**Who it is for**
- Owners of house gardens who want a robotic lawn mower without burying a boundary wire.
- We sell through garden retail chains. They review their range every autumn and drop machines that come back too often, so wearing parts must be quick to change.

**What it must do**
- Cut a strip at least 230 mm wide, at a height set by phone, from 25 mm or lower to 50 mm or higher.
- Mow for 2 hours on an 18 V battery and be recharged within 90 minutes.
- Climb 25 degrees.
- Steer round what it can see. If it touches something at 0.25 m/s, it must notice without a hard blow.

**Limits**
- At most 720 mm long, 500 mm wide and 320 mm high.
- At most 15 kg; one person carries it.

**Where it lives**
- Outdoors all season: sun, rain, wet clippings, stones and roots.
- Hosed down by its owner: IPX5.

**What it must fit**
- Our present dock. Two charging tongues enter the nose, 43 mm apart between centres and 126 mm above the ground. They deliver 4.5 A.

**Safety**
- EN 50636-2-107.
- A stop control on top, and blades that stop when the mower is lifted. Stopping must not depend on a working processor.

**Service**
- The owner changes the blades with one hand tool.
- A dealer changes the battery without opening the electronics.

**Volume and making**
- 10,000 a year.
- We have our own assembly and test hall, and the usual suppliers of a garden-machine maker: machining, sheet metal, castings, forgings, extrusions, plastics, rubber, springs, coatings, motors and electronics.

## Design

## What 15 kg on a 25 degree lawn asks

At the mass limit the mower weighs 147 N. Climbing takes 147 × sin 25° = 62 N, and rolling in grass about 13 N more. On two driven wheels of 113 mm radius that is 4.2 N m each. The other hard cases are a drop onto one wheel, a hose jet, a stone in the blades and a touch at 0.25 m/s.

A steered nose wheel with one driven rear axle also takes two motors, and could not turn the mower on the spot in front of the dock. I drive two rear wheels separately and let two casters carry the nose. The casters touch the ground 407 mm ahead of the axle, and the cutter hangs between.

Without a wire the mower needs a position and eyes: a satellite receiver with RTK correction, and one camera. The antenna lies high under a plastic spine, on an aluminium ground plane.

## A sealed tub under a loose shell

One outer shell could be both skin and seal, but then it could not move when it touches something. I separate the jobs. A tub of PP-GF30, 230 mm wide and 520 mm long, holds the drive motors and the main boards under a PC-ABS lid. Fourteen screws press the lid on a 3 mm silicone cord in a 2.3 mm groove, a squeeze of 23 %. A membrane vent evens out the pressure.

The white ASA shell floats on four coil springs and can shift about 9 mm. Two Hall sensors read a magnet under it, which also gives the direction of a blow. A bumper switch at the nose would miss the sides. I estimate 10 N per millimetre for the four springs together, so they store ½ × 90 N × 9 mm = 0.4 J. At 0.25 m/s the 13.5 kg mower carries 0.42 J, and wheel braking takes the rest.

## Wheels made for a drop

Each wheel has a brushless planetary gear motor rated at 5 N m and 42 rpm, which gives 0.5 m/s. Dropped on one wheel at 3 g, the mower puts 13.5 × 9.81 × 3 = 400 N on a shaft end 45 mm outside the outer bearing. The gearbox should not see that, so a separate stainless shaft runs in two 6001 bearings, 23 mm apart. The outer one takes 400 × 68 / 23 = 1,180 N, about half its static rating. The plastic housing and the tub's pads still have to be worked out for this load. A nylon housing carries bearings and lip seal and closes the tub with an O-ring.

## Six light blades on one disc

A rigid steel bar 260 × 40 × 2 mm holds some 34 J at 2,600 rpm, all of which a stone or a foot would meet. A swinging blade of 3 g holds about 1.4 J and folds back. Six of them on a nylon disc sweep 260 mm. Each pulls outward with about 25 N.

The motor gives 0.24 N m, or 65 W, and drives the disc directly. It sits in a plastic cup, sealed off from the outside air, so its heat leaves through a die-cast aluminium mounting into a plate in the disc's draught. At an estimated 0.5 W/K, 16 W of loss means 32 K over the air. Skirts hang 24 mm outside the blade tips and reach 10 mm below the blades.

## Raising the cutter, not the mower

Raising the body would mean moving up to 147 N; the cutting deck weighs under 20 N. A sliding guide for it would rub, because the lift acts to one side. Two parallel links of 85 mm inside the tub keep the deck upright instead, and over ±20 mm it drifts only 85 − √(85² − 20²) = 2.4 mm. An EPDM bellows closes the opening.

A small gear motor turns a Tr8 × 2 screw through 17 and 45 teeth. Its 0.07 N m becomes 0.185 N m, or 580 N without friction. After friction I count on 120 N, six times the deck's weight. At 400 rpm the deck moves 5 mm/s. The screw holds its place unpowered. The deck only rests on a peg in a slot that is open below, so a hump can push it up.

## Stopping without a processor

The stop button carries two magnets. Each holds a Hall switch in its running state through the wall of a sealed box, so the button needs no wires. Losing either signal clears a latch that shuts off every motor. When the mower is lifted, the casters drop 10 mm and their magnets leave two more switches; both down for 0.2 s shut off the cutter's power. One caster alone may only be over a hollow, so there the controller judges. When only the tail is raised, both casters stay on the ground, and the controller must notice the tilt by its gyroscope.

## Battery and leads

Two hours from a 95 Wh pack allow 47 W on average for everything. The cutter's 65 W is therefore a reserve for thick grass. Charging 5.3 Ah at 4.5 A takes 70 minutes plus the taper. Sprung bronze contacts slope across the nose slots, so that a tongue touches at any height.

Leads from the front run back along the tub's sides, and the cutter's lead has a wide bend for the height travel. Three leads from the shell have spare turns and end in two M12 sockets and an SMA jack in the lid.

## How 10,000 a year shapes the pieces

This volume carries moulds and dies. Housings, levers and covers are injection moulded, with walls of mostly 3 to 4 mm, 1° of draft and 0.6° on ribs and bosses. PP-GF30 does for tub, cutter cup, guards and wheel rims; PA6-GF30 goes into axle housings, caster forks, links and the cutter disc, which I want stronger and stiffer. Flat metal pieces are stamped, pins are cold headed, and only the wheel shafts and the cutter hub are turned. Bearing seats in plastic are bored after moulding. Motors, bearings, most seals and screws, camera, antenna and battery are bought.

## Building and opening it

The tub comes first, with its bushes, drive units and casters. The cutter unit is screwed together on the bench and hung in with links, lift and bellows. Boards, battery and lid follow, then handle, springs and wheels. The shell is built aside, plugged in and snapped on. Disc and blades come last.

The battery leaves downward, after six cover screws and two strap screws, with the lid shut. A blade needs one 3 mm hexagon key and a new screw. An owner may forget liquid thread locker, and a screw that works loose throws its blade, so each spare blade comes with a new screw that has a dry locking coat. The manual tells the owner to throw the old screw away.

## Check against the brief

- **Size:** met; 646 × 450 × 284 mm of 720 × 500 × 320, and hardly more with the shell pushed over.
- **Mass:** met, at 13.5 of 15 kg.
- **Cutting width:** met, 260 mm for at least 230.
- **Cutting height:** the drive's stops allow 20 to 60 mm. To be tested, because the deck's own weight must stretch the bellows at the low end.
- **25 degrees:** torque met, 4.2 of 5 N m. Grip on wet grass to be tested.
- **2 hours and 18 V:** voltage met. I expect about 43 W on average; to be tested.
- **90 minutes of charging:** to be tested; if the taper takes over 20, the pack needs cells of lower resistance.
- **Touch at 0.25 m/s:** to be tested with the real springs.
- **IPX5 and EN 50636-2-107:** to be tested.
- **Sun, rain, clippings, stones and roots:** to be tested over a season.
- **Dock:** slot positions met, 43 mm apart and 126 mm high. Contact at 4.5 A to be tested.
- **Stop control:** it cuts all motor power without a processor. How soon the disc then stops isn't shown: only the controller brakes it, so the latch must get a brake of its own.
- **Blades stop when lifted:** without a processor, power is cut only when both casters drop, and the disc needs that same brake. Missed when the tail or one side is lifted first, because there the controller must stop them. Before release, the tail must get a light third caster, which drops when the tail or either side rises and shuts off the cutter by its own switch; how often hollows then stop the blades is to be tested. The nose's forks are 98 mm high, but the tub's tail lies only 72 mm above the ground, so a smaller wheel and fork, their room to swivel, their drop and a place for the switch have to be worked out. The model doesn't have this caster yet.
- **Steering round what it sees, height by phone:** to be tested with the software.
- **Blade and battery change:** met, with one 3 mm key for blades and eight screws from below, with the lid shut, for the battery. A wheel takes one screw; times for wearing parts are to be tested.
- **10,000 a year:** the chosen processes suit it; assembly and test times have to be worked out.

Weak spots still open:

- At 0.5 m/s the mower carries 1.7 J, and the shell hits its stops. The software must slow it near what the camera sees, and the stops need rubber faces.
- The peg lifts the deck about 42 mm to one side, so the cut may lie some 3 mm out of level. The link pins need closer bores.
- At the highest cut the bellows is almost solid, and its folds may touch the clamp ring. They must become narrower, or the travel end at 50 mm.
- The roots of the tub's axle pads and screw bosses are sharp, and must be rounded before the drop tests.

design.py (build123d, millimetres) builds the pieces and their assembly, and ends with product, the parts list, where each made piece names the folder of its shop programs. Its other words: bodies: what moves as one, the first standing still; joins: how the copies of a body hold; joints: a tree, each at 0 in the pose drawn; stops: copies that meet at the end of a range; loops: pins that close a linkage; couples: gears, screws, belts and cables; rolls: how it runs on the floor; springs: their two ends; cables: drawn only; order: each copy with the way it comes from, and how far; show: about six seconds of the product at work; along: threaded on before the wire is fixed; yearly: how many are made in a year; spec: the ratings, loads, sizes and flows of such a product; drives: what moves each axis; unit: two parts of one bought reducer or screw. Part 1 of 4:

FILE: design.py
"""Wire-free robotic lawn mower: a floating shell on a sealed chassis, two driven wheels, two casters and one lifted cutting disc."""
import functools
import math

from build123d import *

# The nose points to -y, the mower's left is +x, and the rear axle lies at y = 0.

# ---- shop standards
WALL = 3
DRAFT = 1
FINE_DRAFT = 0.6  # ribs, bosses and deep bores
BOSS, PILOT, CLEAR = 8.5, 3.1, 4.4  # for 3.9 thread-forming screws
SMALL_BOSS, SMALL_PILOT, SMALL_CLEAR = 6.5, 2.3, 3.3  # for 2.9 thread-forming screws
WIDE_CLEAR = 4.8  # ISO 273 coarse, where the holes of two mouldings lie far apart
CORNER, RIB_ROOT = 2, 1  # inside radii between walls and at the roots of ribs
GATE_ROOM = 0.7  # for what is left of a gate
PRESS = 0.08  # interference of metal in plastic seats, each with a shoulder or clip behind it
BOARD = 1.6
MAGNET_D, MAGNET_H = 6, 3  # upright magnets stand north pole up, as their one-pole Hall switches need

# ---- shell
DECK_TOP, DECK_Y, DECK_ALONG, DECK_ACROSS = 250.5, -30, 1430, 770  # the middle deck: its crest and its two radii
SKIN_FOOT, SHELL_RIM, TAIL_RIM = 60, 76, 170
# Ribs of the skin from nose to tail: y on the centre line, deck edge, foot of its step, shoulder, flank, (shoulder's radius, top's bow, flank's bow)
RIBS = [
    (-400, (0, -466), (0, -476, 181), (0, -502, 172), (0, -516, 84), (17, 0, 3)),
    (-396, (22, -466), (26, -476, 181), (52, -502, 172), (58, -516, 84), (17, 0, 3)),
    (-390, (44, -462), (51, -471, 181), (99, -492, 175), (112, -511, 84), (17, 0, 4)),
    (-380, (62, -446), (72, -452, 184), (135, -468, 182), (154, -485, 84), (18, 1, 5)),
    (-364, (77, -414), (88, -417, 192), (160, -423, 187), (185, -433, 84), (18, 1, 5)),
    (-340, (91, -360), (103, -361, 202), (177, -361, 191), (202, -364, 84), (18, 1, 4)),
    (-295, (101, -298), (112, -298, 210), (182, -296, 192), (208, -297, 84), (18, 1, 3)),
    (-240, (108, -240), (119, -240, 216), (179, -240, 192), (208, -240, 84), (18, 1, 1)),
    (-198, (112, -198), (123, -198, 219), (169, -198, 192), (203, -198, 84), (20, 1, 0)),
    (-166, (114, -166), (125, -166, 221), (160, -168, 196), (200, -168, 84), (24, 1, -1)),
    (-140, (116, -140), (127, -140, 223), (167, -142, 197), (202, -143, 84), (26, 0, 3)),
    (-116, (117, -116), (129, -116, 225), (183, -120, 211), (205, -122, 110), (21, -1, 5)),
    (-90, (117, -90), (130, -90, 227), (192, -94, 236), (210, -96, 160), (15, -1, 6)),
    (-52, (118, -52), (131, -52, 230), (199, -55, 257), (218, -55, 205), (12, -1, 6)),
    (-5, (118, -5), (131, -5, 233), (203, -7, 266), (222, -5, 220), (11, 0, 6)),
    (24, (117, 36), (130, 38, 234), (198, 39, 261), (217, 46, 210), (11, 1, 6)),
    (36, (116, 67), (128, 70, 234), (184, 77, 252), (200, 89, 190), (11, 1, 6)),
    (42, (112, 88), (122, 94, 232), (159, 101, 245), (169, 116, 176), (12, 1, 4)),
    (46, (103, 98), (111, 103, 230), (127, 113, 234), (129, 123, 166), (12, 0, 2)),
    (48, (96, 101), (99, 106, 229), (107, 116, 214), (90, 123, 162), (10, 0, 1)),
    (50, (86, 102), (86, 108, 229), (84, 110, 210), (66, 115, 162), (10, 0, 0)),
    (52, (66, 104), (66, 110, 231), (64, 112, 210), (52, 116, 162), (10, 0, 0)),
    (55, (34, 105), (34, 111, 232), (32, 113, 210), (26, 117, 162), (10, 0, 0)),
    (58, (0, 105), (0, 111, 232), (0, 113, 210), (0, 117, 162), (10, 0, 0)),
]
ARCH = [(-127, 76), (-126, 105), (-121, 142), (-102, 188), (-63, 224), (-11, 240), (33, 236), (64, 224), (92, 211), (112, 200), (140, 184)]  # wheel arch (y, z)
EAR_X, EAR_FRONT, EAR_REAR, EAR_TOP = 218, -214, -131, 96
SLOT_X, SLOT_Z, SLOT_W, SLOT_H = 21.5, 126, 35, 18  # for the dock's two charging tongues
SLOT_DISH, PANEL_BEVEL = (42, 12, 0.9), (2.6, 1.1)  # half width, half height and depth of the dish round the slots; width and depth of the bevel round the panel
BUMPER_OUT, BUMPER_TOP = 8, 88
PEDESTAL_Y, PEDESTAL_TOP, PLANE_W, PLANE_L, PLANE_T = -255, 265, 84, 90, 1  # carries the satellite antenna
SPRUE_HOLE = 14  # the ground plane clears the shell's gate
ANTENNA_SCREWS = [(0, PEDESTAL_Y - 33), (0, PEDESTAL_Y + 33)]
SPINE_TOWERS = [(side * 32, y, top) for y, top in ((-425, 265), (-190, 264), (-122, 252)) for side in (1, -1)]
LEAD_HATCH_Y, BUMP_MAGNET_Z, BUMP_MAGNET_D, BUMP_MAGNET_H = -330, 172, 10, 4
RAIN_DISH, RAIN_PINS = (-95, 60), [(-99, 54, 240.2), (-91, 54, 241.2)]

# ---- spine and camera
# Rows: y, crown's height, crown's half width, chamfer's drop, ledge's half width, flank's foot (x, height over the deck), half width at the seam
SPINE = [
    (-520, 280, 50, 5, 60, (73, 3), 75),
    (-465, 281, 50, 5, 59, (70, 3), 72),
    (-406, 282, 49, 6, 59, (69, 8), 78),
    (-344, 283, 48, 7, 58, (67, 13), 85),
    (-282, 284, 47, 9, 58, (65, 17), 93),
    (-226, 286, 46, 10, 57, (63, 19), 99),
    (-188, 283, 46, 10, 57, (62, 18), 101),
    (-156, 276, 46, 8, 56, (60, 16), 100),
    (-124, 268, 46, 5, 55, (58, 12), 93),
    (-94, 259, 46, 3, 54, (57, 7), 78),
    (-60, 251, 46, 1, 53, (56, 1), 62),
]
SPINE_SEAM = [(72, -465), (78, -406), (85, -344), (93, -282), (99, -221), (101, -186), (99, -152), (92, -122), (78, -97), (61, -80), (47, -70), (26, -65), (0, -64)]
SPINE_WALL, SPINE_LAND = 2.5, 1.5
HOOD_Y, HOOD_FRONT, HOOD_LOW, HOOD_TOP, HOOD_HALF, HOOD_BOW = -493, -506, 239, 283.5, 66, 2
CHIN_Y, CHIN_Z = -461, 186.5  # foot of the wall that slopes back under the hood
LENS_Z, LENS_D, CAMERA_Y = 225, 15, -466
CAMERA_SCREWS = [(14, LENS_Z), (-14, LENS_Z)]
BEZEL_SCREWS, BEZEL_TAB_Y, TAB_T = [(40, 260), (-40, 260)], -484, 2.5

# ---- control panel
PANEL_FRONT, PANEL_REAR, PANEL_NARROW, PANEL_WIDE, PANEL_R, PANEL_BOW = -8, 87, 52, 79, (30, 22), 3
PANEL_LEDGE, WELL_FLOOR, DISPLAY_Z, PANEL_GATE = 240, 222, 230, PANEL_REAR - 0.5
PANEL_SCREWS = [(59, 62), (-59, 62), (43, 14), (-43, 14)]  # outside the sealed box
STOP_Y, STOP_W, STOP_L, STOP_TOP, STOP_COLLAR, STOP_TRAVEL = 19, 63, 36, 262, 242, 4
STOP_STEM, STOP_PLAY, STOP_SEAT = 8.5, 0.3, WELL_FLOOR - WALL  # the stem runs in 37 of tube, and tips by half a degree at most
# Two magnets stand on edge, south pole to the rear, 2 above their Hall switches, which read the upright field: +12 mT at rest, -12 mT pressed.
# A switch needs 4.4 mT to let the mower run, so each lets go within 2 of the 4 mm of travel, and when its magnet is lost
STOP_MAGNETS, STOP_MAGNET_Z, STOP_SENSOR_Y = [(15, 34.5), (-15, 34.5)], 234.3, 42
TRAY_HALF, TRAY_FRONT, TRAY_REAR, TRAY_LOW, TRAY_WALL = 52, 37.7, 84.3, WELL_FLOOR + 0.5, 1.8  # the display board's sealed box
TRAY_PEGS, GROMMET, GROMMET_D, SOUND_HOLE = [(44, 46), (-44, 46)], (-40, 69), 13, (-17, 50)
KEYPAD_FLANGE, KEYPAD_SQUEEZE = 2, 0.4
KEYS, KEY = [(-21, 71), (0, 71), (21, 71)], 11
WINDOW_Y, WINDOW_W, WINDOW_L = 51, 58, 14

# ---- chassis
TUB_X, TUB_FRONT, TUB_REAR, TUB_R = 115, -465, 55, 35
TUB_BOTTOM, TUB_STEP, FLOOR_UNDER, FLANGE_UNDER, TUB_TOP = 72, -101, 112, 148, 152
TUB_WALL, LID_WALL, UNDER_RIBS = 4, 3.5, 100
FLOOR = FLOOR_UNDER + TUB_WALL
FLANGE, SEAL_OUT, SEAL_D, SEAL_DEEP = 8, 2.5, 3, 2.3
LID_SCREWS = [(side * x, y) for x, y in ((45, -475), (125, -405), (125, -290), (125, -175), (125, -60), (112, 52), (40, 65)) for side in (1, -1)]
LID_LOW, LID_HIGH, LID_REAR, LID_BOSS_LOW = 170, 210, 202, 140
LID_PEGS, LID_PEG_HOLE, LID_PEG_SLOT = [(125, -232), (-125, -232)], 4.25, 6.5  # one in a hole, one in a slot that points to it
BUMP_STOP_X, BUMP_STOP_W, BUMP_STOP_Y = 60, 16, -492  # the nose lands on these after 9 mm: springs and wheels stop the mower in that from 0.3 m/s, to which it slows near what its camera sees
LID_SOCKETS, ANTENNA_JACK, VENT = [(-16, -328), (-95, -20)], (16, -328), (95, -20)  # sockets for the camera's and the panel's lead
LID_GROOVE = 0.75  # for an O-ring of 1 mm
SOCKET_HIGH, PLUG_HIGH, JACK_D, JACK_HIGH, JACK_PLUG_HIGH = 13, 47, 6.35, 8, 22  # over the lid
SWITCH_Y, SWITCH_D, SWITCH_L, SWITCH_TRAVEL = 33, 19, 30, 2  # the main switch, in the floor under the tail
PACK_Y, PACK_W, PACK_L, PACK_H = -60, 96, 40, 70
FOAM, GASKET = 3, 2  # gasket and pad, free and squeezed
STRAP_SCREWS, STRAP_L, STRAP_W, STRAP_T = [(60, PACK_Y), (-60, PACK_Y)], 131, 16, 2
COVER_HALF, COVER_LONG, COVER_ROOM, COVER_ROOM_LONG, COVER_EAR, GASKET_HOLE = 82, 31, 67, 23, 7, 7.8
COVER_SCREWS = [(x, PACK_Y + side * y) for x, y in ((75, 22), (0, COVER_LONG), (-75, 22)) for side in (1, -1)]  # the middle pair holds the long sides on the gasket
DRIVE_BOARD_Z, DRIVE_BOARD_Y, DRIVE_BOARD_SIZE = 156, -16, (140, 112)
DRIVE_BOARD_SCREWS = [(44, -66), (-44, -66), (60, 34), (-60, 34)]
VISION_Z, VISION_Y, VISION_SIZE = 126, -364, (136, 84)
VISION_SCREWS = [(x, VISION_Y + y) for x in (63, -63) for y in (37, -37)]
MODULE_W, MODULE_H, THERMAL_PAD, SINK_SPACER, SINK, SINK_H, SINK_FINS = 32, 3.2, 1, 4, 60, 22, 11
SINK_SCREWS = [(0, VISION_Y + y) for y in (23.4, -23.4)]
FRONT_BOARD_Z, FRONT_BOARD_SIZE, FRONT_BOARD_SCREWS = 157, (196, 26), [68, -68, 12]
SADDLES, CLAMP_SCREWS, CLAMP_L, CLAMP_W, CLAMP_T = (30, 57), [(0, 10), (0, -10)], 126, 20, 2.5
CONTACT_T, CONTACT_W, CONTACT_Y, CONTACT_PEG = 0.5, 34, -450, 13
SLEEVE_D, CONTACT_CORD, CONTACT_GROOVE = 7, 1.5, 1.15  # the screw clamps through a brass sleeve, inside an O-ring

# ---- shell mounts and handle
MOUNTS = [(150, -340), (-150, -340), (120, 82), (-120, 82)]
MOUNT_Z, MOUNT_SPRING, MOUNT_BALL, BOOT_R, BOOT_H = 105, 51, 71, 22, 57
SPRING_OD, SPRING_WIRE, BALL_D, SOCKET_D, SOCKET_LOW = 20, 4, 11, 18, 6
BOOT_RING_R = 14.9  # stretches the boot by 5 %
SPIGOT_R = SPRING_OD / 2 - SPRING_WIRE + 0.2  # the spring is screwed on, and presses its own groove
FLOAT = 11  # degrees that a post leans: the shell shifts 9 mm
APRON_SCREWS, APRON_FRONT, APRON_REAR, APRON_X = [(100, -352), (100, -292), (100, -142)], -385, -128, 185
HANDLE_TOP, HANDLE_SEAT, HANDLE_REAR = 123, 126, 111
HANDLE_SCREWS = [(side * 84.5, y) for y in (67, 81) for side in (1, -1)]

# ---- drive wheels
WHEEL_R, TREAD_R, RIM_R, DISC_R, WHEEL_X, TYRE_W, LUGS = 113, 100, 95, 93, 198, 46, 20
SPOKES, DISC_FACE, DISH, DISC_WALL, DISC_HOLES_R, CAP_R, CAP_HOLE = 6, 23.5, 8, 2.5, 80, 20, 35
PAD_X, PAD_BORE, PAD_SCREW, HOUSING_FLANGE = 128, 58, 28.5, 3.5
GLAND_D, GLAND_W, GLAND_LEAD, GLAND_ANGLE = PAD_BORE + 2.8, 2.7, 1.7, 20  # for the O-ring 57 x 2, with a lead-in to ISO 3601-2
GEARBOX_X, GEARBOX_D, GEARBOX_L, DRIVE_MOTOR_L, GEARBOX_PCD, GEARBOX_HEX = 112, 42, 46, 50, 35, 7
PLATE_T, PLATE_D, PLATE_PCD, GEARBOX_PILOT = 2, 57, 49, 25
SHAFT_X, INNER_BEARING_X, OUTER_BEARING_X, SEAL_X, HEX_X, WHEEL_HEX = 120, 126, 149, 158.5, 174, 12

# ---- casters
CASTER_X, CASTER_Y, TRAIL, CASTER_R, CASTER_W, CASTER_DROP = 88, -432, 25, 40, 34, 10
FORK_IN, FORK_LEG, FORK_CROWN, FORK_TOP, CASTER_RIM_R = 19, 4, 85, 98, 34
STEM_D, STEM_TOP, TOWER_LOW, TOWER_TOP, TOWER_D, AXLE_D = 10, 150, 101, 135, 18, 6
CAP_GRIP, SPACER_BRIM = 8, 1.8

# ---- cutting deck, drawn at 40 mm
CUT_Y, CUT_Z, CUT_D, LIFT = -245, 40, 260, 20
BLADES, BLADE_R, BLADE_L, BLADE_W, BLADE_T, BLADE_HOLE = 6, 105, 35, 18, 0.7, 6.3
BLADE_EYE = round(BLADE_R + BLADE_L - math.sqrt(CUT_D**2 - BLADE_W**2) / 2, 1)  # so that the blades' corners sweep the cut
CUTTER_R, CUTTER_TOP, HUB_PCD, SHOULDER, INSERT_L, INSERT_BOSS_TOP = 115, 52, 24, 1.2, 6, 48.8
CENTRE_PLATE_D, CENTRE_PLATE_T = 38, 1.5
CUP_BOTTOM, CUP_FLOOR, CUP_TOP, CUP_R, CARRIER_TOP = 75, 79, 180, 35.5, 158
CUT_MOTOR_D, CUT_MOTOR_L, CUT_MOTOR_PCD, CUT_SHAFT, CUT_JOURNAL = 57, 62, 38, 8, 10
KEY_W, KEY_L, KEY_DEEP, KEYWAY_W, KEYWAY_TO, END_TAP = 2, 10, 1.2, 2.05, 5, 13  # parallel key DIN 6885 for the 8 mm shaft, the hub's D10 keyway, and the M4 in the shaft's end
SHIELD_R, SHIELD_TOP, OPENING_D, RING_SCREW_R, RING_T = 138, 72, 80, 61, 4.4
MOUNTING_HUB, MOUNTING_FLAT, MOUNTING_BOSS, SHIELD_SCREW_R, COOLER_D, COOLER_HOLE, COOLER_T = 46, 44, 8, 30, 120, 48, 2
BELLOWS_FLANGE, CUFF_R, CUP_SEAL, CUP_CORD, CUP_GROOVE, GATE_LAND = 2, 36.6, 48, 2, 1.5, 35
GUARD_X, GUARD_Y, GUARD_L, GUARD_LOW, GUARD_Z, GUARD_SCREW = 158, -259, 190, 30, 69, (112, 45)
LINK_L, LINK_W, LINK_PIVOT_Y, LINK_Z, PIN_D, CHEEK = 85, 40, -112, (145, 172), 6, 4
LINK_H, LINK_EYE, LINK_FLANGE, LINK_WEB, LINK_RIB, LINK_RIBS = 11, 12, 2, 2.4, 1.8, 6
LINK_BRACKET_Z = 127
LINK_BRACKET_SCREWS = [(x, LINK_PIVOT_Y + y) for x in (33, -33) for y in (5, -17)]
LIFT_X, MODULE, GEAR_TEETH, PINION_TEETH, GEAR_W, LEAD, NUT_FLANGE = 62, 1, 45, 17, 6, 2, 3.5
LIFT_MOTOR_Y, ROD_Y, HEIGHT_SENSOR_Y = CUT_Y + MODULE * (GEAR_TEETH + PINION_TEETH) / 2, -268, -280
FRAME_Z, FRAME_FOOT, GEAR_Z, SCREW_SEAT, CARRIER_H, HEIGHT_BOARD_Z = 191, 128, 197, 122, 8.5, 183
MAGNET_SEAT, GEAR_HUB, GEAR_FLAT = 0.5, 3.5, 5.2
PEG_D, PEG_L, PEG_X, PEG_Z, SLOT_FACE = 5, 18, 37.5, CARRIER_TOP - CARRIER_H / 2, 46
FRAME_LEGS, FOOT_PLAY, FOOT_FLOAT = [(88, -262), (88, -200), (54, -188)], 0.25, 1  # round the tub's bosses: across the last foot's slot, and every other way
HEIGHT_BOARD_SCREWS = [(LIFT_X + x, HEIGHT_SENSOR_Y - 2) for x in (11, -11)]

CUT, KEEP = Mode.SUBTRACT, Mode.INTERSECT
SIDES = (1, -1)
LEFT = Plane(origin=(0, 0, 0), x_dir=(0, 1, 0), z_dir=(1, 0, 0))  # sketches in (y, z), drawn along +x
FRONT = Plane.XZ  # sketches in (x, z), drawn along -y


# ---- sketches and features that many pieces share
def oblong(x0, x1, y0, y1, r=0):
    with BuildSketch() as flat:
        with Locations(((x0 + x1) / 2, (y0 + y1) / 2)):
            if r:
                RectangleRounded(abs(x1 - x0), abs(y1 - y0), r)
            else:
                Rectangle(abs(x1 - x0), abs(y1 - y0))
    return flat.sketch


def discs(points, d):
    with BuildSketch() as flat:
        with Locations(*[p[:2] for p in points]):
            Circle(d / 2)
    return flat.sketch


def outline(points):
    """A polygon; a third number rounds that corner."""
    area = sum(a[0] * b[1] - b[0] * a[1] for a, b in zip(points, points[1:] + points[:1]))
    with BuildSketch() as flat:
        Polygon(*[p[:2] for p in (points if area > 0 else points[::-1])], align=None)
        for x, y, r in (p for p in points if len(p) == 3):
            fillet(flat.vertices().sort_by_distance((x, y, 0))[0], r)
    return flat.sketch


def mirrored(half):
    """The whole of an outline, from its half at +x."""
    return half + [(-p[0], *p[1:]) for p in half[::-1] if p[0]]


def hexagon(across):
    with BuildSketch() as flat:
        RegularPolygon(across / 2, 6, major_radius=False)
    return flat.sketch


def flatted(d, thick):
    """A shaft's section with a flat toward +x."""
    with BuildSketch() as flat:
        Circle(d / 2)
        with Locations((thick, 0)):
            Rectangle(d, d, mode=CUT)
    return flat.sketch


def slotted(at, wide, long, toward):
    """A slot about a point, which points to another."""
    with BuildSketch() as flat:
        with Locations(at):
            SlotOverall(long, wide, rotation=math.degrees(math.atan2(toward[1] - at[1], toward[0] - at[0])))
    return flat.sketch


def ring_of(r, count, start=0, about=(0, 0)):
    return [(about[0] + r * math.cos(a := math.radians(start + 360 * k / count)), about[1] + r * math.sin(a)) for k in range(count)]


def drawn(sketch, z0, z1, draft=DRAFT, on=Plane.XY):
    """The sketch at z0, extruded to z1 and drawn in by the draft."""
    faces, way = [f if f.normal_at().Z > 0 else -f for f in sketch.faces()], Vector(0, 0, abs(z1 - z0))
    solids = [Solid.extrude_taper(f, way, draft) if draft else Solid.extrude(f, way) for f in faces]
    return [(s if z1 > z0 else s.mirror(Plane.XY)).moved(on.location * Pos(0, 0, z0)) for s in solids]


def pad(sketch, z0, z1, draft=DRAFT, on=Plane.XY, mode=Mode.ADD):
    add(drawn(sketch, z0, z1, draft, on), mode=mode)


def pocket(sketch, z0, z1, draft=DRAFT, on=Plane.XY):
    pad(sketch, z0, z1, draft, on, CUT)


def bosses(points, d, z0, z1, on=Plane.XY, mode=Mode.ADD, draft=FINE_DRAFT):
    """Round bosses, d across at their free end z1."""
    root, way = d / 2 + abs(z1 - z0) * math.tan(math.radians(draft)), (0, 0, 1 if z1 > z0 else -1)
    add([Solid.make_cone(root, d / 2, abs(z1 - z0), Plane((p[0], p[1], z0), z_dir=way)).moved(on.location) for p in points], mode=mode)


def holes(points, d, z0, z1, on=Plane.XY, mode=CUT):
    add([Solid.make_cylinder(d / 2, abs(z1 - z0), Plane((p[0], p[1], min(z0, z1)))).moved(on.location) for p in points], mode=mode)


def cored(points, d, mouth, end, on=Plane.XY):
    """Holes on tapered core pins, d across at half their depth."""
    bosses(points, d - abs(end - mouth) * math.tan(math.radians(FINE_DRAFT)), mouth, end, on, CUT)


def turned(profile, mode=Mode.ADD, at=(0, 0, 0)):
    """A profile (radius, height), revolved about an upright axis."""
    revolve(Pos(at) * (Plane.XZ * outline(profile)), Axis(at, (0, 0, 1)), mode=mode)


def soften(part, z, r):
    """Rounds the outer edge of the faces that lie at that height."""
    fillet([e for f in part.faces().filter_by(Plane.XY) if abs(f.center().Z - z) < 1e-3 for e in f.outer_wire().edges()], r)


def blend(part, z, r, where=lambda p: True):
    """Rounds the inside corners where walls and ribs stand on the faces at that height."""
    solid, roots = part.solids()[0], []
    for floor in (f for f in part.faces().filter_by(Plane.XY) if abs(f.center().Z - z) < 1e-3):
        up = floor.normal_at() * 0.1
        roots += [e for e in floor.edges() if where(e @ 0.5) and any(solid.is_inside(e @ 0.5 + up + (e % 0.5).cross(up) * side) for side in SIDES)]
    fillet(roots, r)


def blend_on_skin(part, r):
    """Rounds the edges in which the last feature meets a free-form skin."""
    skin_edges = [e for f in part.faces().filter_by(GeomType.BSPLINE) for e in f.edges()]
    fillet([e for e in part.edges(Select.NEW) if skin_edges.count(e) == 1], r)


def rooted_rib(x0, x1, y, thick, z0, z1, turn=0):
    """A rib along x that stands on z0 with rounded roots; it may be turned about z."""
    half, tip, sunk = thick / 2, thick / 2 - abs(z1 - z0) * math.tan(math.radians(FINE_DRAFT)), z0 - math.copysign(0.5, z1 - z0)
    section = outline(mirrored([(half + RIB_ROOT + 0.2, sunk), (half + RIB_ROOT + 0.2, z0), (half, z0, RIB_ROOT), (tip, z1)]))
    ends = drawn(oblong(x0, x1, -2 * thick, 2 * thick), sunk, 2 * z1 - z0)[0]
    add([(drawn(section, min(x0, x1) - 1, max(x0, x1) + 1, 0, LEFT)[0] & ends).solid().moved(Rot(0, 0, turn) * Pos(0, y, 0))])


# ---- the shell's skin
def deck(x, y):
    return DECK_TOP - (y - DECK_Y) ** 2 / (2 * DECK_ALONG) - x * x / (2 * DECK_ACROSS)


def under_deck(depth):
    """All that lies under the deck round the panel, lowered by depth."""
    crown = [(x, 0, DECK_TOP - depth - x * x / (2 * DECK_ACROSS)) for x in (-110, 0, 110)]
    across = Wire([Edge.make_three_point_arc(*crown), *Wire.make_polygon([crown[2], (110, 0, 200), (-110, 0, 200), crown[0]], close=False).edges()])
    return Solid.revolve(Face(across).moved(Pos(0, DECK_Y)), -6, Axis((0, DECK_Y, DECK_TOP - DECK_ALONG), (1, 0, 0)))


def faired(points, steps):
    """Points on the cubic B-spline of a control polygon, whose first and last points only steer its ends."""
    spans = [(k, i / steps) for k in range(len(points) - 3) for i in range(steps)] + [(len(points) - 4, 1)]
    return [(points[k] * (1 - t) ** 3 + points[k + 1] * (3 * t**3 - 6 * t * t + 4) + points[k + 2] * (3 * (t + t * t - t**3) + 1) + points[k + 3] * t**3) / 6 for k, t in spans]


def other_side(p):
    return Vector(-p.X, p.Y, p.Z)


def rib(y, edge, step, shoulder, flank, rounding):
    """One rib of the skin, from the centre line down to the foot."""
    centre, edge, step, shoulder, flank = Vector(0, y), Vector(edge), Vector(step), Vector(shoulder), Vector(flank)
    out, (radius, top_bow, flank_bow) = (edge - centre).normalized(), rounding
    top = [Vector(p.X, p.Y, deck(p.X, p.Y)) for p in [centre + (edge - centre) * t for t in (-0.4, 0, 0.4, 0.75)] + [edge - out * 6, edge]]
    bowed = lambda a, b, t, bow: a + (b - a) * t + bow * (4 * t * (1 - t))
    s, f = min(radius / (shoulder - step).length, 0.35), min(radius / (flank - shoulder).length, 0.35)
    foot = flank + (out * 0.04 - Vector(0, 0, 1)) * (flank.Z - SKIN_FOOT)
    return faired([*top, step, *[bowed(step, shoulder, t, Vector(0, 0, top_bow)) for t in (0.2, (1.2 - s) / 2, 1 - s)], shoulder,
                   *[bowed(shoulder, flank, t, out * flank_bow) for t in (f, (1 + f) / 2)], flank, foot, foot * 2 - flank], 3)


@functools.cache
def skin_net(inset=0):
    """The left half of the skin as rows of points, set in by a wall's thickness."""
    lines = list(zip(*[rib(*row) for row in RIBS]))
    ends = lambda j, a, b: other_side(b) if j else a * 2 - b
    rows = list(zip(*[faired([ends(j, p[0], p[1]), *p, ends(j, p[-1], p[-2])], 3) for j, p in enumerate(lines)]))
    if not inset:
        return rows
    near, last, net = [[other_side(p) for p in rows[1]], *rows, [other_side(p) for p in rows[-2]]], len(rows[0]) - 1, []
    for before, row, after in zip(near, near[1:], near[2:]):
        normals = [(row[min(j + 1, last)] - row[j - 1]).cross(after[j] - before[j]) if j else Vector(0, (p.Y - DECK_Y) / DECK_ALONG, 1) for j, p in enumerate(row)]
        points = [p - n.normalized() * inset for p, n in zip(row, normals)]
        net.append([*points[:-1], Vector(points[-1].X, points[-1].Y, SKIN_FOOT - 1)])
    return net


@functools.cache
def skin(inset=0):
    half = Shell.make_loft([Wire([Edge.make_spline(row, parameters=list(range(len(row))))]) for row in skin_net(inset)]).face()
    foot = half.edges().sort_by(Axis.Z)[0]
    solid = Solid(Shell([half, half.mirror(Plane.YZ), Face(Wire([foot, foot.mirror(Plane.YZ)]))]))
    return solid.fix()


def panel_outline(grow=0):
    return outline(mirrored([(0, PANEL_FRONT - PANEL_BOW - grow, 200 + grow), (PANEL_NARROW + grow * 0.8, PANEL_FRONT - grow * 0.95, PANEL_R[0] + grow), (PANEL_WIDE + grow * 1.33, PANEL_REAR + grow, PANEL_R[1] + grow)]))


def panel_bevel():
    """The soft edge round the panel, which follows the deck."""
    wide, deep = PANEL_BEVEL
    rings = []
    for grow, lift, level in ((0.1, 0, PANEL_LEDGE + 0.5), (0.1, -deep, None), (0.1 + 1.5 * wide, deep / 2, None), (0.1 + 1.5 * wide, 0, 256)):
        edges = panel_outline(grow).wire().edges()
        marks = sorted((e @ (k / 4) for e in edges for k in (1, 3)), key=lambda p: math.atan2(p.X, p.Y - WINDOW_Y))
        rings.append(Wire([Edge.make_spline([(p.X, p.Y, level or deck(p.X, p.Y) + lift) for p in marks], periodic=True)]))
    return Solid.make_loft(rings, ruled=True)


def ear(side, inset):
    """The box in which the bumper ends."""
    x, front, rear = EAR_X - inset, EAR_FRONT + inset, EAR_REAR - inset
    with BuildPart() as box:
        pad(outline([(side * 185, front), (side * x, front, 4.5 - inset), (side * x, rear - 11, 14 - inset), (side * (x - 15), rear), (side * 185, rear)]), SKIN_FOOT + 5 - inset, EAR_TOP - inset)
        soften(box, EAR_TOP - inset, 3.5 - inset)
    return box.part


@functools.cache
def shell_outside():
    """The shell as its cavity sees it."""
    with BuildPart() as shell:
        add(skin())
        add([ear(side, 0) for side in SIDES])
        pad(oblong(-30, 30, PEDESTAL_Y - 42, PEDESTAL_Y + 42, 10), 218, PEDESTAL_TOP)
        for top in {t[2] for t in SPINE_TOWERS}:
            bosses([t for t in SPINE_TOWERS if t[2] == top], 14, 180, top)
        add(panel_bevel(), mode=CUT)
        with BuildPart(mode=CUT):  # the panel's well and its bosses
            pad(panel_outline(0.45), 256, PANEL_LEDGE)
            pad(panel_outline(-2), PANEL_LEDGE, WELL_FLOOR)
            bosses(PANEL_SCREWS, 7.5, WELL_FLOOR, DISPLAY_Z + BOARD, mode=CUT)
        bosses([(0, STOP_Y)], 13.2, WELL_FLOOR, STOP_TOP - 2 - STOP_TRAVEL, draft=DRAFT)  # the tube that guides the stop button, and ends its travel
        bosses([(0, STOP_Y)], STOP_STEM + STOP_PLAY, STOP_TOP, STOP_SEAT, mode=CUT)
        with BuildPart(mode=CUT):  # the rain sensor's dish
            bosses([RAIN_DISH], 21, 246, 236, draft=10)
            add(under_deck(0.8), mode=CUT)
        for x, y, z in RAIN_PINS:
            bosses([(x, y)], 5, 246, z, mode=CUT)
    return shell.part


@functools.cache
def socket_tubes():
    ball = MOUNT_Z + MOUNT_BALL
    mouth, shoulder, r = ball - SOCKET_LOW - 2.5, ball - 1, SOCKET_D / 2
    with BuildPart() as tubes:
        bosses(MOUNTS, SOCKET_D + 4, 245, mouth)
        for x, y in MOUNTS:
            turned([(0, mouth), (r + 0.5, mouth), (r, mouth + 0.8), (r, shoulder), (0, shoulder)], CUT, (x, y, 0))
        bosses(MOUNTS, SOCKET_D - 3.6, shoulder, 245, mode=CUT)
    return tubes.part


@functools.cache
def shell_inside():
    """The room in the shell, as its core fills it."""
    with BuildPart() as room:
        add(skin(WALL))
        add([ear(side, WALL) for side in SIDES])
        with BuildPart() as pedestal:
            pad(oblong(-27, 27, PEDESTAL_Y - 39, PEDESTAL_Y + 39, 7), 212, PEDESTAL_TOP - WALL)
            soften(pedestal, PEDESTAL_TOP - WALL, WALL / 2)
            bosses(ANTENNA_SCREWS, 6, PEDESTAL_TOP, PEDESTAL_TOP - 9, mode=CUT)
        for top in {t[2] for t in SPINE_TOWERS}:
            bosses([t for t in SPINE_TOWERS if t[2] == top], 9, 175, top - WALL)
        with BuildPart(mode=CUT):
            pad(panel_outline(3), 256, PANEL_LEDGE - WALL)
            pad(panel_outline(0.8), PANEL_LEDGE - WALL, WELL_FLOOR - WALL)
        blend_on_skin(room, WALL / 2)
        add(socket_tubes(), mode=CUT)
        blend_on_skin(room, WALL / 2)
        with BuildPart(mode=CUT):  # bosses for the bump magnet and the rain pins
            bosses([(0, CASTER_Y)], BUMP_MAGNET_D + 3.4, 200, BUMP_MAGNET_Z)
            holes([(0, CASTER_Y)], BUMP_MAGNET_D + 0.2, BUMP_MAGNET_Z, BUMP_MAGNET_Z + BUMP_MAGNET_H)
            bosses([(0, CASTER_Y)], BUMP_MAGNET_D - 1.6, BUMP_MAGNET_Z + BUMP_MAGNET_H, 200, mode=CUT)
            for x, y, z in RAIN_PINS:
                bosses([(x, y)], 6.5, z, z - 7)
    return room.part


@functools.cache
def shell_trim():
    """What lies under the rim: the wheel arches, which flatten toward the tail's middle."""
    sections = []
    for x in (-240, 0, 240):
        points = [(x, y, min(z, TAIL_RIM) + max(z - TAIL_RIM, 0) * (x / 215) ** 2) for y, z in [(ARCH[0][0] - 1, 40), *ARCH]]
        lengths = [sum(math.dist(a, b) for a, b in zip([(0, 40), *ARCH[:k]], ARCH[:k])) for k in range(len(points))]
        arch = Edge.make_spline(points, parameters=[0] + [36 + v - lengths[1] for v in lengths[1:]])
        sections.append(Wire([arch, *Wire.make_polygon([points[-1], (x, ARCH[-1][0], 40), points[0]], close=False).edges()]))
    with BuildPart() as trim:
        add(Solid.make_loft(sections))
        pad(oblong(-235, 235, -540, 135), 45, SHELL_RIM, 0)
        holes(MOUNTS[2:], SOCKET_D + 10, 165, 200)  # the rear sockets' tubes reach lower
    return trim.part


def shell_holes():
    with BuildPart() as pins:
        for x, y, top in SPINE_TOWERS:
            holes([(x, y)], CLEAR, top - WALL - 1, top + 1, mode=Mode.ADD)
        holes(ANTENNA_SCREWS, SMALL_PILOT, PEDESTAL_TOP - 10, PEDESTAL_TOP + 1, mode=Mode.ADD)
        holes(PANEL_SCREWS, SMALL_CLEAR, WELL_FLOOR - 4, DISPLAY_Z + 3, mode=Mode.ADD)
        holes(RAIN_PINS, 3, 230, 243, mode=Mode.ADD)
        holes([GROMMET], 22, WELL_FLOOR - 4, WELL_FLOOR + 1, mode=Mode.ADD)  # passes the panel's lead with its plug
        pad(oblong(-30, 30, LEAD_HATCH_Y - 19, LEAD_HATCH_Y + 19, 10), 205, 226)  # passes the camera's and the antenna's leads
        bosses([(0, RIBS[0][0])], 16, 193, 209)  # drains of the spine and of the panel's well
        holes([(20, STOP_Y), (-20, STOP_Y), SOUND_HOLE], 8, WELL_FLOOR - 4, WELL_FLOOR + 1, mode=Mode.ADD)
    return pins.part


def nose_slots():
    """The two slots, and the shallow dish that they lie in."""
    half, high, deep = SLOT_DISH
    dish = lambda grow: oblong(-half - grow, half + grow, -high - grow, high + grow, 10 + grow).wire()
    low, top = (skin().find_intersection_points(Axis((SLOT_X, -540, SLOT_Z + side * high), (0, 1, 0)))[0][0] for side in (-1, 1))
    nose = Plane((0, (low.Y + top.Y) / 2, SLOT_Z), x_dir=(1, 0, 0), z_dir=Vector(1, 0, 0).cross(top - low))
    with BuildPart() as slots:
        add(Solid.make_loft([nose.offset(-deep) * dish(0), nose.offset(deep) * dish(3.5), Plane((0, -534, SLOT_Z), FRONT.x_dir, FRONT.z_dir) * dish(5)], ruled=True))
        for side in SIDES:
            x = side * SLOT_X
            pad(oblong(x - SLOT_W / 2 - 2, x + SLOT_W / 2 + 2, SLOT_Z - SLOT_H / 2 - 2, SLOT_Z + SLOT_H / 2 + 2, 8.5), 534, 500, 5, FRONT)
    return slots.part


@functools.cache
def make_shell():
    with BuildPart() as shell:
        add(shell_outside())
        add(shell_inside(), mode=CUT)
        add(shell_trim(), mode=CUT)
        add([shell_holes(), nose_slots()], mode=CUT)
    return shell.part


def make_bumper():
    """A channel that is pushed onto the shell's rim, from ear to ear."""
    rim = []
    for row in skin_net()[:30]:
        a, b = next((a, b) for a, b in zip(row, row[1:]) if b.Z < SHELL_RIM)
        rim.append(a + (b - a) * ((a.Z - SHELL_RIM) / (a.Z - b.Z)))
    k = next(k for k, p in enumerate(rim) if p.Y > EAR_FRONT - 0.5)
    rim[k - 1 :] = [rim[k - 1] + (rim[k] - rim[k - 1]) * ((EAR_FRONT - 0.5 - rim[k - 1].Y) / (rim[k].Y - rim[k - 1].Y))]
    path, high, sections = Edge.make_spline([other_side(p) for p in rim[:0:-1]] + rim), BUMPER_TOP - SHELL_RIM, []
    for k in range(41):
        along = path % (k / 40) if 0 < k < 40 else Vector(0, 1 if k else -1)
        at = lambda out, up: path @ (k / 40) + Vector(along.Y, -along.X) * out + Vector(0, 0, up)
        nose = Edge.make_bezier(at(BUMPER_OUT, -0.5), at(BUMPER_OUT - 0.2, high * 0.6), at(BUMPER_OUT - 0.5, high), at(0.1, high))
        jaws = [(0.1, high), (-0.2, 0), (-WALL + 0.2, 0), (-WALL - 0.3, 9), (-WALL - 2.2, 9), (-WALL - 2.5, -0.5), (-WALL - 1.5, -2.2), (2.4, -2.2), (2.7, 6.5), (4.4, 6.5), (5.3, -2.2), (BUMPER_OUT - 1, -2.2), (BUMPER_OUT, -0.5)]
        sections.append(Wire([nose, *Wire.make_polygon([at(*p) for p in jaws], close=False).edges()]))
    with BuildPart() as bumper:
        add(Solid.make_loft(sections))
    return bumper.part


# ---- spine and camera
def spine_rib(y, top, crown, drop, ledge, flank, seam):
    (foot, rise), brow = flank, top - 2 - drop
    knee, edge = deck(foot, y) + SPINE_LAND + rise, deck(seam, y) + SPINE_LAND - 0.5
    between = lambda a, b, t: (a[0] + (b[0] - a[0]) * t, a[1] + (b[1] - a[1]) * t)
    lip, flare = (ledge, brow - drop * 0.2 - 0.5), ((foot, knee), (seam, edge))
    near = min(7 / max(lip[1] - knee, 1), 0.3)
    half = [(crown * 0.5, top - 0.3), (crown - 5, top - 1.3), (crown, top - 1.8), (crown + (ledge - crown) * 0.5, brow), lip, between(lip, flare[0], near), between(lip, flare[0], 1 - near / 2),
            flare[0], between(*flare, 0.2), between(*flare, 0.6), (seam, edge), (seam + 5, edge - 2), (seam + 10, edge - 4), (seam + 15, edge - 6)]
    return faired([Vector(x, y, z) for x, z in [*[(-x, z) for x, z in half[::-1]], (0, top), *half]], 2)


@functools.cache
def spine_body(wall=0):
    lines = list(zip(*[spine_rib(*row) for row in SPINE]))
    sections = []
    for row in zip(*[faired([p[0] * 2 - p[1], *p, p[-1] * 2 - p[-2]], 2) for p in lines]):
        points = [Vector(p.X - wall * max(-1, min(1, p.X / 40)), row[0].Y, p.Z - wall) for p in row]
        a, b = points[0], points[-1]
        foot = Wire.make_polygon([b, (b.X, b.Y, 140 - wall), (a.X, a.Y, 140 - wall), a], close=False)
        sections.append(Wire([Edge.make_spline(points, parameters=list(range(len(points)))), *foot.edges()]))
    return Solid.make_loft(sections)


def spine_plan():
    with BuildSketch() as plan:
        with BuildLine():
            x, y = SPINE_SEAM[0]
            Spline(mirrored(SPINE_SEAM))
            Polyline((-x, y), (-x, -515), (x, -515), (x, y))
        make_face()
    return plan.sketch


@functools.cache
def spine_outside():
    with BuildPart() as spine:
        add(spine_body())
        pad(spine_plan(), 150, 300, 0, mode=KEEP)
    return spine.part


@functools.cache
def spine_inside():
    with BuildPart() as room:
        add(spine_body(SPINE_WALL))
        with BuildPart(mode=CUT):  # bosses for the shell's screws, and slotted tabs for the bezel's
            for top in {t[2] for t in SPINE_TOWERS}:
                bosses([t for t in SPINE_TOWERS if t[2] == top], 7.5, 290, top)
                cored([t for t in SPINE_TOWERS if t[2] == top], PILOT, top, top + 12.5)
            for x, z in BEZEL_SCREWS:
                pad(oblong(x - 7, x + 7, BEZEL_TAB_Y - 0.3, BEZEL_TAB_Y + TAB_T + 0.3), 288, z - 6, FINE_DRAFT)
                pocket(outline([(x - 1.9, z - 7), (x + 1.9, z - 7), (x + 1.6, z + 1.7, 1.4), (x - 1.6, z + 1.7, 1.4)]), -BEZEL_TAB_Y + 2, -BEZEL_TAB_Y - 5, 0, FRONT)
    return room.part


def spine_mouth():
    """What the spine's open front leaves to the bezel."""
    return drawn(outline([(HOOD_Y, 300), (HOOD_Y, HOOD_LOW - 4), (CHIN_Y + 17, CHIN_Z - 40), (-530, CHIN_Z - 40), (-530, 300)]), -90, 90, 0, LEFT)[0]


@functools.cache
def make_spine():
    with BuildPart() as spine:
        add(spine_outside())
        add(spine_inside(), mode=CUT)
        add(spine_mouth(), mode=CUT)
        add(skin(-0.2), mode=CUT)
    return spine.part


def chin(ahead):
    """The wall under the hood from the side, as a line (y, z) that far in front of its face."""
    return [(HOOD_Y - 2 - ahead, HOOD_LOW + 2), (CHIN_Y - ahead, CHIN_Z)]


def make_camera_bezel():
    frame = lambda inset: outline(mirrored([(HOOD_HALF - inset, HOOD_LOW + inset, 5 - inset), (HOOD_HALF - 5.5 - inset, HOOD_TOP - HOOD_BOW - inset, 23 - inset), (0, HOOD_TOP - inset, 300 - inset)]))
    with BuildPart() as bezel:
        pad(frame(0), -HOOD_Y, -HOOD_FRONT, 2, FRONT)
        pocket(frame(4.4), -HOOD_FRONT, -HOOD_Y + WALL, 2, FRONT)
        front, floor = bezel.faces().filter_by(Plane.XZ).sort_by(Axis.Y)[:2]
        fillet(front.edges() + floor.edges(), WALL / 2)
        with BuildPart():  # the sloping wall, its raised middle and its two tabs
            pad(outline(chin(0) + chin(-2.8)[::-1]), -70, 70, 0, LEFT)
            pad(outline(mirrored([(66.3, CHIN_Z - 1), (60.3, HOOD_LOW + 3)])), 450, 500, 0, FRONT, KEEP)
            with BuildPart():
                pad(outline(chin(2.5) + chin(-1)[::-1]), -70, 70, 0, LEFT)
                pad(outline(mirrored([(39, CHIN_Z - 5), (34, HOOD_LOW + 6)])), 455, 500, 3, FRONT, KEEP)
            with BuildPart(mode=CUT):
                pad(outline(chin(-0.3) + chin(-4)[::-1]), -70, 70, 0, LEFT)
                pad(outline(mirrored([(35.5, CHIN_Z + 1), (30.5, HOOD_LOW - 1)])), 455, 500, 3, FRONT, KEEP)
            for side in SIDES:
                pad(oblong(side * 38, side * 50, 213, 234, 1.5), 475, 489.5, 2, FRONT)
                pocket(oblong(side * 40.3, side * 47.7, 215.3, 231.7), 470, 487, 2, FRONT)
            with BuildPart():
                bosses(CAMERA_SCREWS, SMALL_BOSS, 490, -CAMERA_Y, FRONT)
                pad(outline(chin(1) + [(-450, CHIN_Z), (-450, HOOD_LOW + 2)]), -70, 70, 0, LEFT, KEEP)
            pad(outline(chin(-2.8) + [(-450, CHIN_Z), (-450, HOOD_LOW + 2)]), 30, 70, 0, LEFT, CUT)
            pad(outline(chin(-2.8) + [(-450, CHIN_Z), (-450, HOOD_LOW + 2)]), -70, -30, 0, LEFT, CUT)
        bosses(BEZEL_SCREWS, SMALL_BOSS, -HOOD_Y, -BEZEL_TAB_Y, FRONT)
        cored(BEZEL_SCREWS, SMALL_PILOT, -BEZEL_TAB_Y, -HOOD_Y, FRONT)
        cored(CAMERA_SCREWS, SMALL_PILOT, -CAMERA_Y, 16 - CAMERA_Y, FRONT)
        bosses([(0, LENS_Z)], LENS_D + 0.2, 495, 470, FRONT, CUT)
        pocket(oblong(-6, 6, HOOD_TOP - 7, HOOD_TOP - 2.3, 1), -HOOD_Y, GATE_ROOM - HOOD_Y, 3, FRONT)  # clears the spine's gate
    return bezel.part


def make_camera():
    """Sealed colour camera with an M12 x 0.5 lens and a moulded-in lead; its origin is on the front of its ears, and it looks along +z."""
    with BuildPart() as camera:
        pad(oblong(-18, 18, -4.5, 4.5, 3), -BOARD, 0, 0)
        pad(oblong(-10, 10, -10, 10, 3), -12, 6, 0)
        turned([(0, 6), (6, 6), (6, 10), (7.4, 10), (7.4, 17), (6.6, 18), (5.4, 18), (5, 17.2), (3, 18), (0, 18.4)])
        turned([(0, -12), (4, -12), (3, -18), (0, -18)])
        holes([(x, 0) for x, z in CAMERA_SCREWS], SMALL_CLEAR, -2, 1)
    return camera.part


def make_ground_plane():
    with BuildPart() as plate:
        pad(oblong(-PLANE_W / 2, PLANE_W / 2, -PLANE_L / 2, PLANE_L / 2, 8), 0, PLANE_T, 0)
        holes([(x, y - PEDESTAL_Y) for x, y in ANTENNA_SCREWS], 3.4, 0, PLANE_T)
        holes([(0, 0)], SPRUE_HOLE, 0, PLANE_T)
    return plate.part


def make_antenna():
    with BuildPart() as antenna:
        pad(oblong(-25, 25, -25, 25, 4), 0, 4, 0)  # amplifier
        pad(oblong(-22, 22, -22, 22, 5), 4, 8, 0)  # stacked ceramic patches
        pad(oblong(-18, 18, -18, 18, 4), 8, 12, 0)
    return antenna.part


# ---- control panel
def window_outline(grow):
    return oblong(-WINDOW_W / 2 - grow, WINDOW_W / 2 + grow, WINDOW_Y - WINDOW_L / 2 - grow, WINDOW_Y + WINDOW_L / 2 + grow, 3 + grow)


def stop_outline(grow):
    return oblong(-STOP_W / 2 - grow, STOP_W / 2 + grow, STOP_Y - STOP_L / 2 - grow, STOP_Y + STOP_L / 2 + grow, 6 + grow)


def key_outline(x, y, grow):
    return oblong(x - KEY / 2 - grow, x + KEY / 2 + grow, y - KEY / 2 - grow, y + KEY / 2 + grow, 2.5 + grow)

def keypad_outline(grow):
    return oblong(KEYS[0][0] - 10 - grow, KEYS[-1][0] + 10 + grow, KEYS[0][1] - 8.2 - grow, KEYS[0][1] + 8.2 + grow, 3 + grow)


def tray_outline(grow):
    return oblong(-TRAY_HALF - grow, TRAY_HALF + grow, TRAY_FRONT - grow, TRAY_REAR + grow, 5 + grow)


def make_panel_face():
    board = DISPLAY_Z + BOARD
    with BuildPart() as face:
        pad(panel_outline(0), PANEL_LEDGE, 256)
        add(under_deck(0.5), mode=KEEP)
        with BuildPart(mode=CUT):
            pad(panel_outline(-1.9), PANEL_LEDGE, 256)
            add(under_deck(3), mode=KEEP)
            pocket(stop_outline(2.6), 256, STOP_COLLAR)  # collar that keeps the stop button from turning
            pocket(window_outline(2.2) + oblong(-WINDOW_W / 2, WINDOW_W / 2, WINDOW_Y, KEYS[0][1] - 9), 256, STOP_COLLAR)
            with BuildPart(mode=CUT):  # the rib that the tray is welded to; its energy director is left out
                pad(tray_outline(0.2) + oblong(-TRAY_HALF, TRAY_HALF, TRAY_REAR - 6, PANEL_REAR + 1), 256, PANEL_LEDGE, FINE_DRAFT)
                pocket(tray_outline(-TRAY_WALL), PANEL_LEDGE, 256, FINE_DRAFT)
        with BuildPart():  # frame that squeezes the keypad's flange onto the board
            pad(keypad_outline(2.4), 256, board + KEYPAD_FLANGE - KEYPAD_SQUEEZE, FINE_DRAFT)
            pocket(keypad_outline(0.25), board + KEYPAD_FLANGE - KEYPAD_SQUEEZE, 256, FINE_DRAFT)
        bosses(PANEL_SCREWS + TRAY_PEGS, SMALL_BOSS, 256, board)
        add(under_deck(0.5), mode=KEEP)
        cored(PANEL_SCREWS[:2], SMALL_PILOT, board, 242.8)
        cored(PANEL_SCREWS[2:], SMALL_PILOT, board, 245.8)
        cored(TRAY_PEGS, BOARD_HOLE, board, 244.5)
        pocket(stop_outline(0.45), STOP_COLLAR - 1, 256, FINE_DRAFT)
        pocket(window_outline(0.2), STOP_COLLAR, 256, FINE_DRAFT)
        for x, y in KEYS:
            pocket(key_outline(x, y, 0.4), PANEL_LEDGE, 256, FINE_DRAFT)
        pocket(oblong(-PANEL_WIDE, PANEL_WIDE, PANEL_GATE, PANEL_REAR + 1), PANEL_LEDGE, 256, -DRAFT)  # the rear edge keeps its gate off the shell
    return face.part


def make_panel_tray():
    """Is welded under the face and shuts the display board in; its pegs place board and face."""
    floor = TRAY_LOW + TRAY_WALL
    with BuildPart() as tray:
        pad(tray_outline(0), PANEL_LEDGE, TRAY_LOW)
        pocket(tray_outline(-TRAY_WALL), PANEL_LEDGE, floor)
        for y in (KEYS[0][1] - 9.2, KEYS[0][1] + 9.2, STOP_SENSOR_Y):  # ribs under the keypad's flange and the Hall switches
            pad(oblong(-31, 31, y - 0.7, y + 0.7), floor, DISPLAY_Z)
        bosses(TRAY_PEGS, 4.4, floor, DISPLAY_Z)
        bosses(TRAY_PEGS, BOARD_HOLE - 0.25, DISPLAY_Z, DISPLAY_Z + 5)
        holes([GROMMET], GROMMET_D, TRAY_LOW, floor)
        holes([SOUND_HOLE], 3, TRAY_LOW, floor)
    return tray.part


GROMMET_WAYS = [(1.5, 0, 5), (-3.5, 1.2, 1.2), (-3.5, -1.2, 1.2)]  # the panel's lead and the rain pins' wires


def make_grommet():
    """Is moulded onto the panel's leads; its origin is the tray's underside."""
    r = GROMMET_D / 2
    with BuildPart() as grommet:
        turned([(0, -4), (r - 0.5, -4), (r + 2, -1.5), (r + 2, 0), (r + 0.6, 0), (r + 0.6, TRAY_WALL), (r + 1.2, TRAY_WALL), (r - 0.5, TRAY_WALL + 1.5), (0, TRAY_WALL + 1.5)])
        for x, y, d in GROMMET_WAYS:
            holes([(x, y)], d, -4, TRAY_WALL + 1.5)
    return grommet.part


def make_display_window():
    with BuildPart() as window:
        pad(window_outline(0.1), STOP_COLLAR, 256, FINE_DRAFT)
        add(under_deck(0.5), mode=KEEP)
        pad(window_outline(2), STOP_COLLAR - 1.5, STOP_COLLAR)
        pocket(window_outline(-1.5), STOP_COLLAR - 1.5, 245.6)
    return window.part


def make_keypad():
    """Three solid keys on a closed mat, whose flange seals between the face and the display board."""
    low, top = DISPLAY_Z + BOARD, 247.6
    with BuildPart() as keypad:
        pad(keypad_outline(0), low, PANEL_LEDGE + 0.2)
        pad(keypad_outline(2), low, low + KEYPAD_FLANGE)
        pocket(keypad_outline(-1.6), low, PANEL_LEDGE - 0.8)
        for x, y in KEYS:
            pad(key_outline(x, y, 0), PANEL_LEDGE, top)
        soften(keypad, top, 1)
        bosses(KEYS, 4, PANEL_LEDGE, low + 5.5)  # plungers over the switches
    return keypad.part


def make_stop_button():
    """Its stem runs in the shell's tube, and a screw in the stem holds it against the spring."""
    low, roof, pocket_r = STOP_COLLAR - 2, STOP_TOP - 2, MAGNET_D / 2 + 0.08
    foot = STOP_MAGNET_Z - pocket_r
    with BuildPart() as button:
        pad(stop_outline(0.1), low, STOP_TOP, FINE_DRAFT)
        soften(button, STOP_TOP, 2.5)
        with BuildPart(mode=CUT) as room:
            pad(stop_outline(-1.9), low, roof, FINE_DRAFT)
            soften(room, roof, 1)
        turned([(9.4, -3), (10.6, -3), (10.7, 0), (9.3, 0)], at=(0, STOP_Y, roof))  # the spring's seat
        bosses([(0, STOP_Y)], STOP_STEM, roof, STOP_SEAT)
        cored([(0, STOP_Y)], 3.6, STOP_SEAT, roof - 1)
        for x, y in STOP_MAGNETS:  # a leg for each magnet, which slides into a slot from below
            pad(oblong(x - 4.6, x + 4.6, y - 3.2, y + 1.5), roof, low, FINE_DRAFT)
            pad(oblong(x - 4.39, x + 4.39, y - 2.99, STOP_Y + STOP_L / 2 + 0.1), low, foot, FINE_DRAFT)
            pocket(oblong(x - pocket_r - 0.05, x + pocket_r + 0.05, y - MAGNET_H / 2 - 0.15, y + MAGNET_H / 2 + 0.08), foot, STOP_MAGNET_Z + MAGNET_D / 2, FINE_DRAFT)
            pocket(oblong(x - 2.2, x + 2.2, y - MAGNET_H / 2 + 0.2, y + 1), STOP_MAGNET_Z, roof - 2, FINE_DRAFT)
    return button.part


def coil(outer, wire, length):
    with BuildPart() as spring:
        turned([(outer / 2 - wire, 0), (outer / 2, 0), (outer / 2, length), (outer / 2 - wire, length)])
    return spring.part


STOP_SPRING = (18, 1.2, STOP_TOP - 2 - WELL_FLOOR)


def make_stop_spring():
    return coil(*STOP_SPRING)


RAIN_PIN = [(0, -11), (1.2, -11), (1.525, -10.5), (1.525, 0), (2.4, 0), (2.4, 0.9), (1.7, 1.6), (0, 1.6)]


def make_rain_pin():
    with BuildPart() as pin:
        turned(RAIN_PIN)
    return pin.part


# ---- chassis
def tub_outline(grow=0):
    return oblong(-TUB_X - grow, TUB_X + grow, TUB_FRONT - grow, TUB_REAR + grow, TUB_R + grow)


def flange_outline():
    with BuildSketch() as flange:
        add(tub_outline(FLANGE))
        add(discs(LID_SCREWS + LID_PEGS, 11))
    return flange.sketch


def tub_body(inset):
    """Deep over the axle, shallow over the cutter and the casters."""
    step = [(TUB_STEP + inset + 0.3, 60), (TUB_STEP + inset - 0.7, FLOOR_UNDER + inset, 3 + inset), (-480, FLOOR_UNDER + inset), (-480, 60)]
    with BuildPart() as body:
        pad(tub_outline(-inset), FLANGE_UNDER, TUB_BOTTOM + inset)
        if not inset:
            soften(body, TUB_BOTTOM, TUB_WALL + CORNER)
        pocket(outline(step), -130, 130, 0, LEFT)
        if inset:
            fillet(body.edges().filter_by(lambda e: max(v.Z for v in e.vertices()) < FLOOR + 0.1), CORNER)
    return body.part


def posts(points, z0, z1):
    """Hollow posts from the floor, each with a screw boss on its top."""
    bosses(points, 12, z0, z1 - 9)
    bosses(points, 7, z0 - TUB_WALL, z1 - 12, mode=CUT)
    bosses(points, SMALL_BOSS, z1 - 9, z1)
    cored(points, SMALL_PILOT, z1, z1 - 9.5)


def axle_plane(side, x=0):
    """z points outward along the rear axle, y upward."""
    return Plane(origin=(side * x, 0, WHEEL_R), x_dir=(0, side, 0), z_dir=(side, 0, 0))


def gland():
    """The recess for an axle housing's O-ring, from the pad's face: the ring slides over a rounded lead-in into its seat."""
    r, floor = GLAND_D / 2, -GLAND_LEAD - GLAND_W
    mouth = r + GLAND_LEAD * math.tan(math.radians(GLAND_ANGLE))
    with BuildPart() as recess:
        turned([(0, floor), (r, floor, 0.3), (r, -GLAND_LEAD, 2), (mouth, 0, 0.3), (mouth + 0.5, 0), (mouth + 0.5, 1), (0, 1)])
    return recess.part


MOTOR_TOP = WHEEL_R + GEARBOX_D / 2
PAD_SCREWS = ring_of(PAD_SCREW * math.sqrt(2), 4, 45)
RING_SCREWS = ring_of(RING_SCREW_R, 4, 45, (0, CUT_Y))
CASTERS = [(side * CASTER_X, CASTER_Y) for side in SIDES]
CONTACT_SCREWS = [(side * SLOT_X, CONTACT_Y) for side in SIDES]
FRONT_MOUNT_SCREWS = [(side * x, y) for side in SIDES for x, y in APRON_SCREWS]
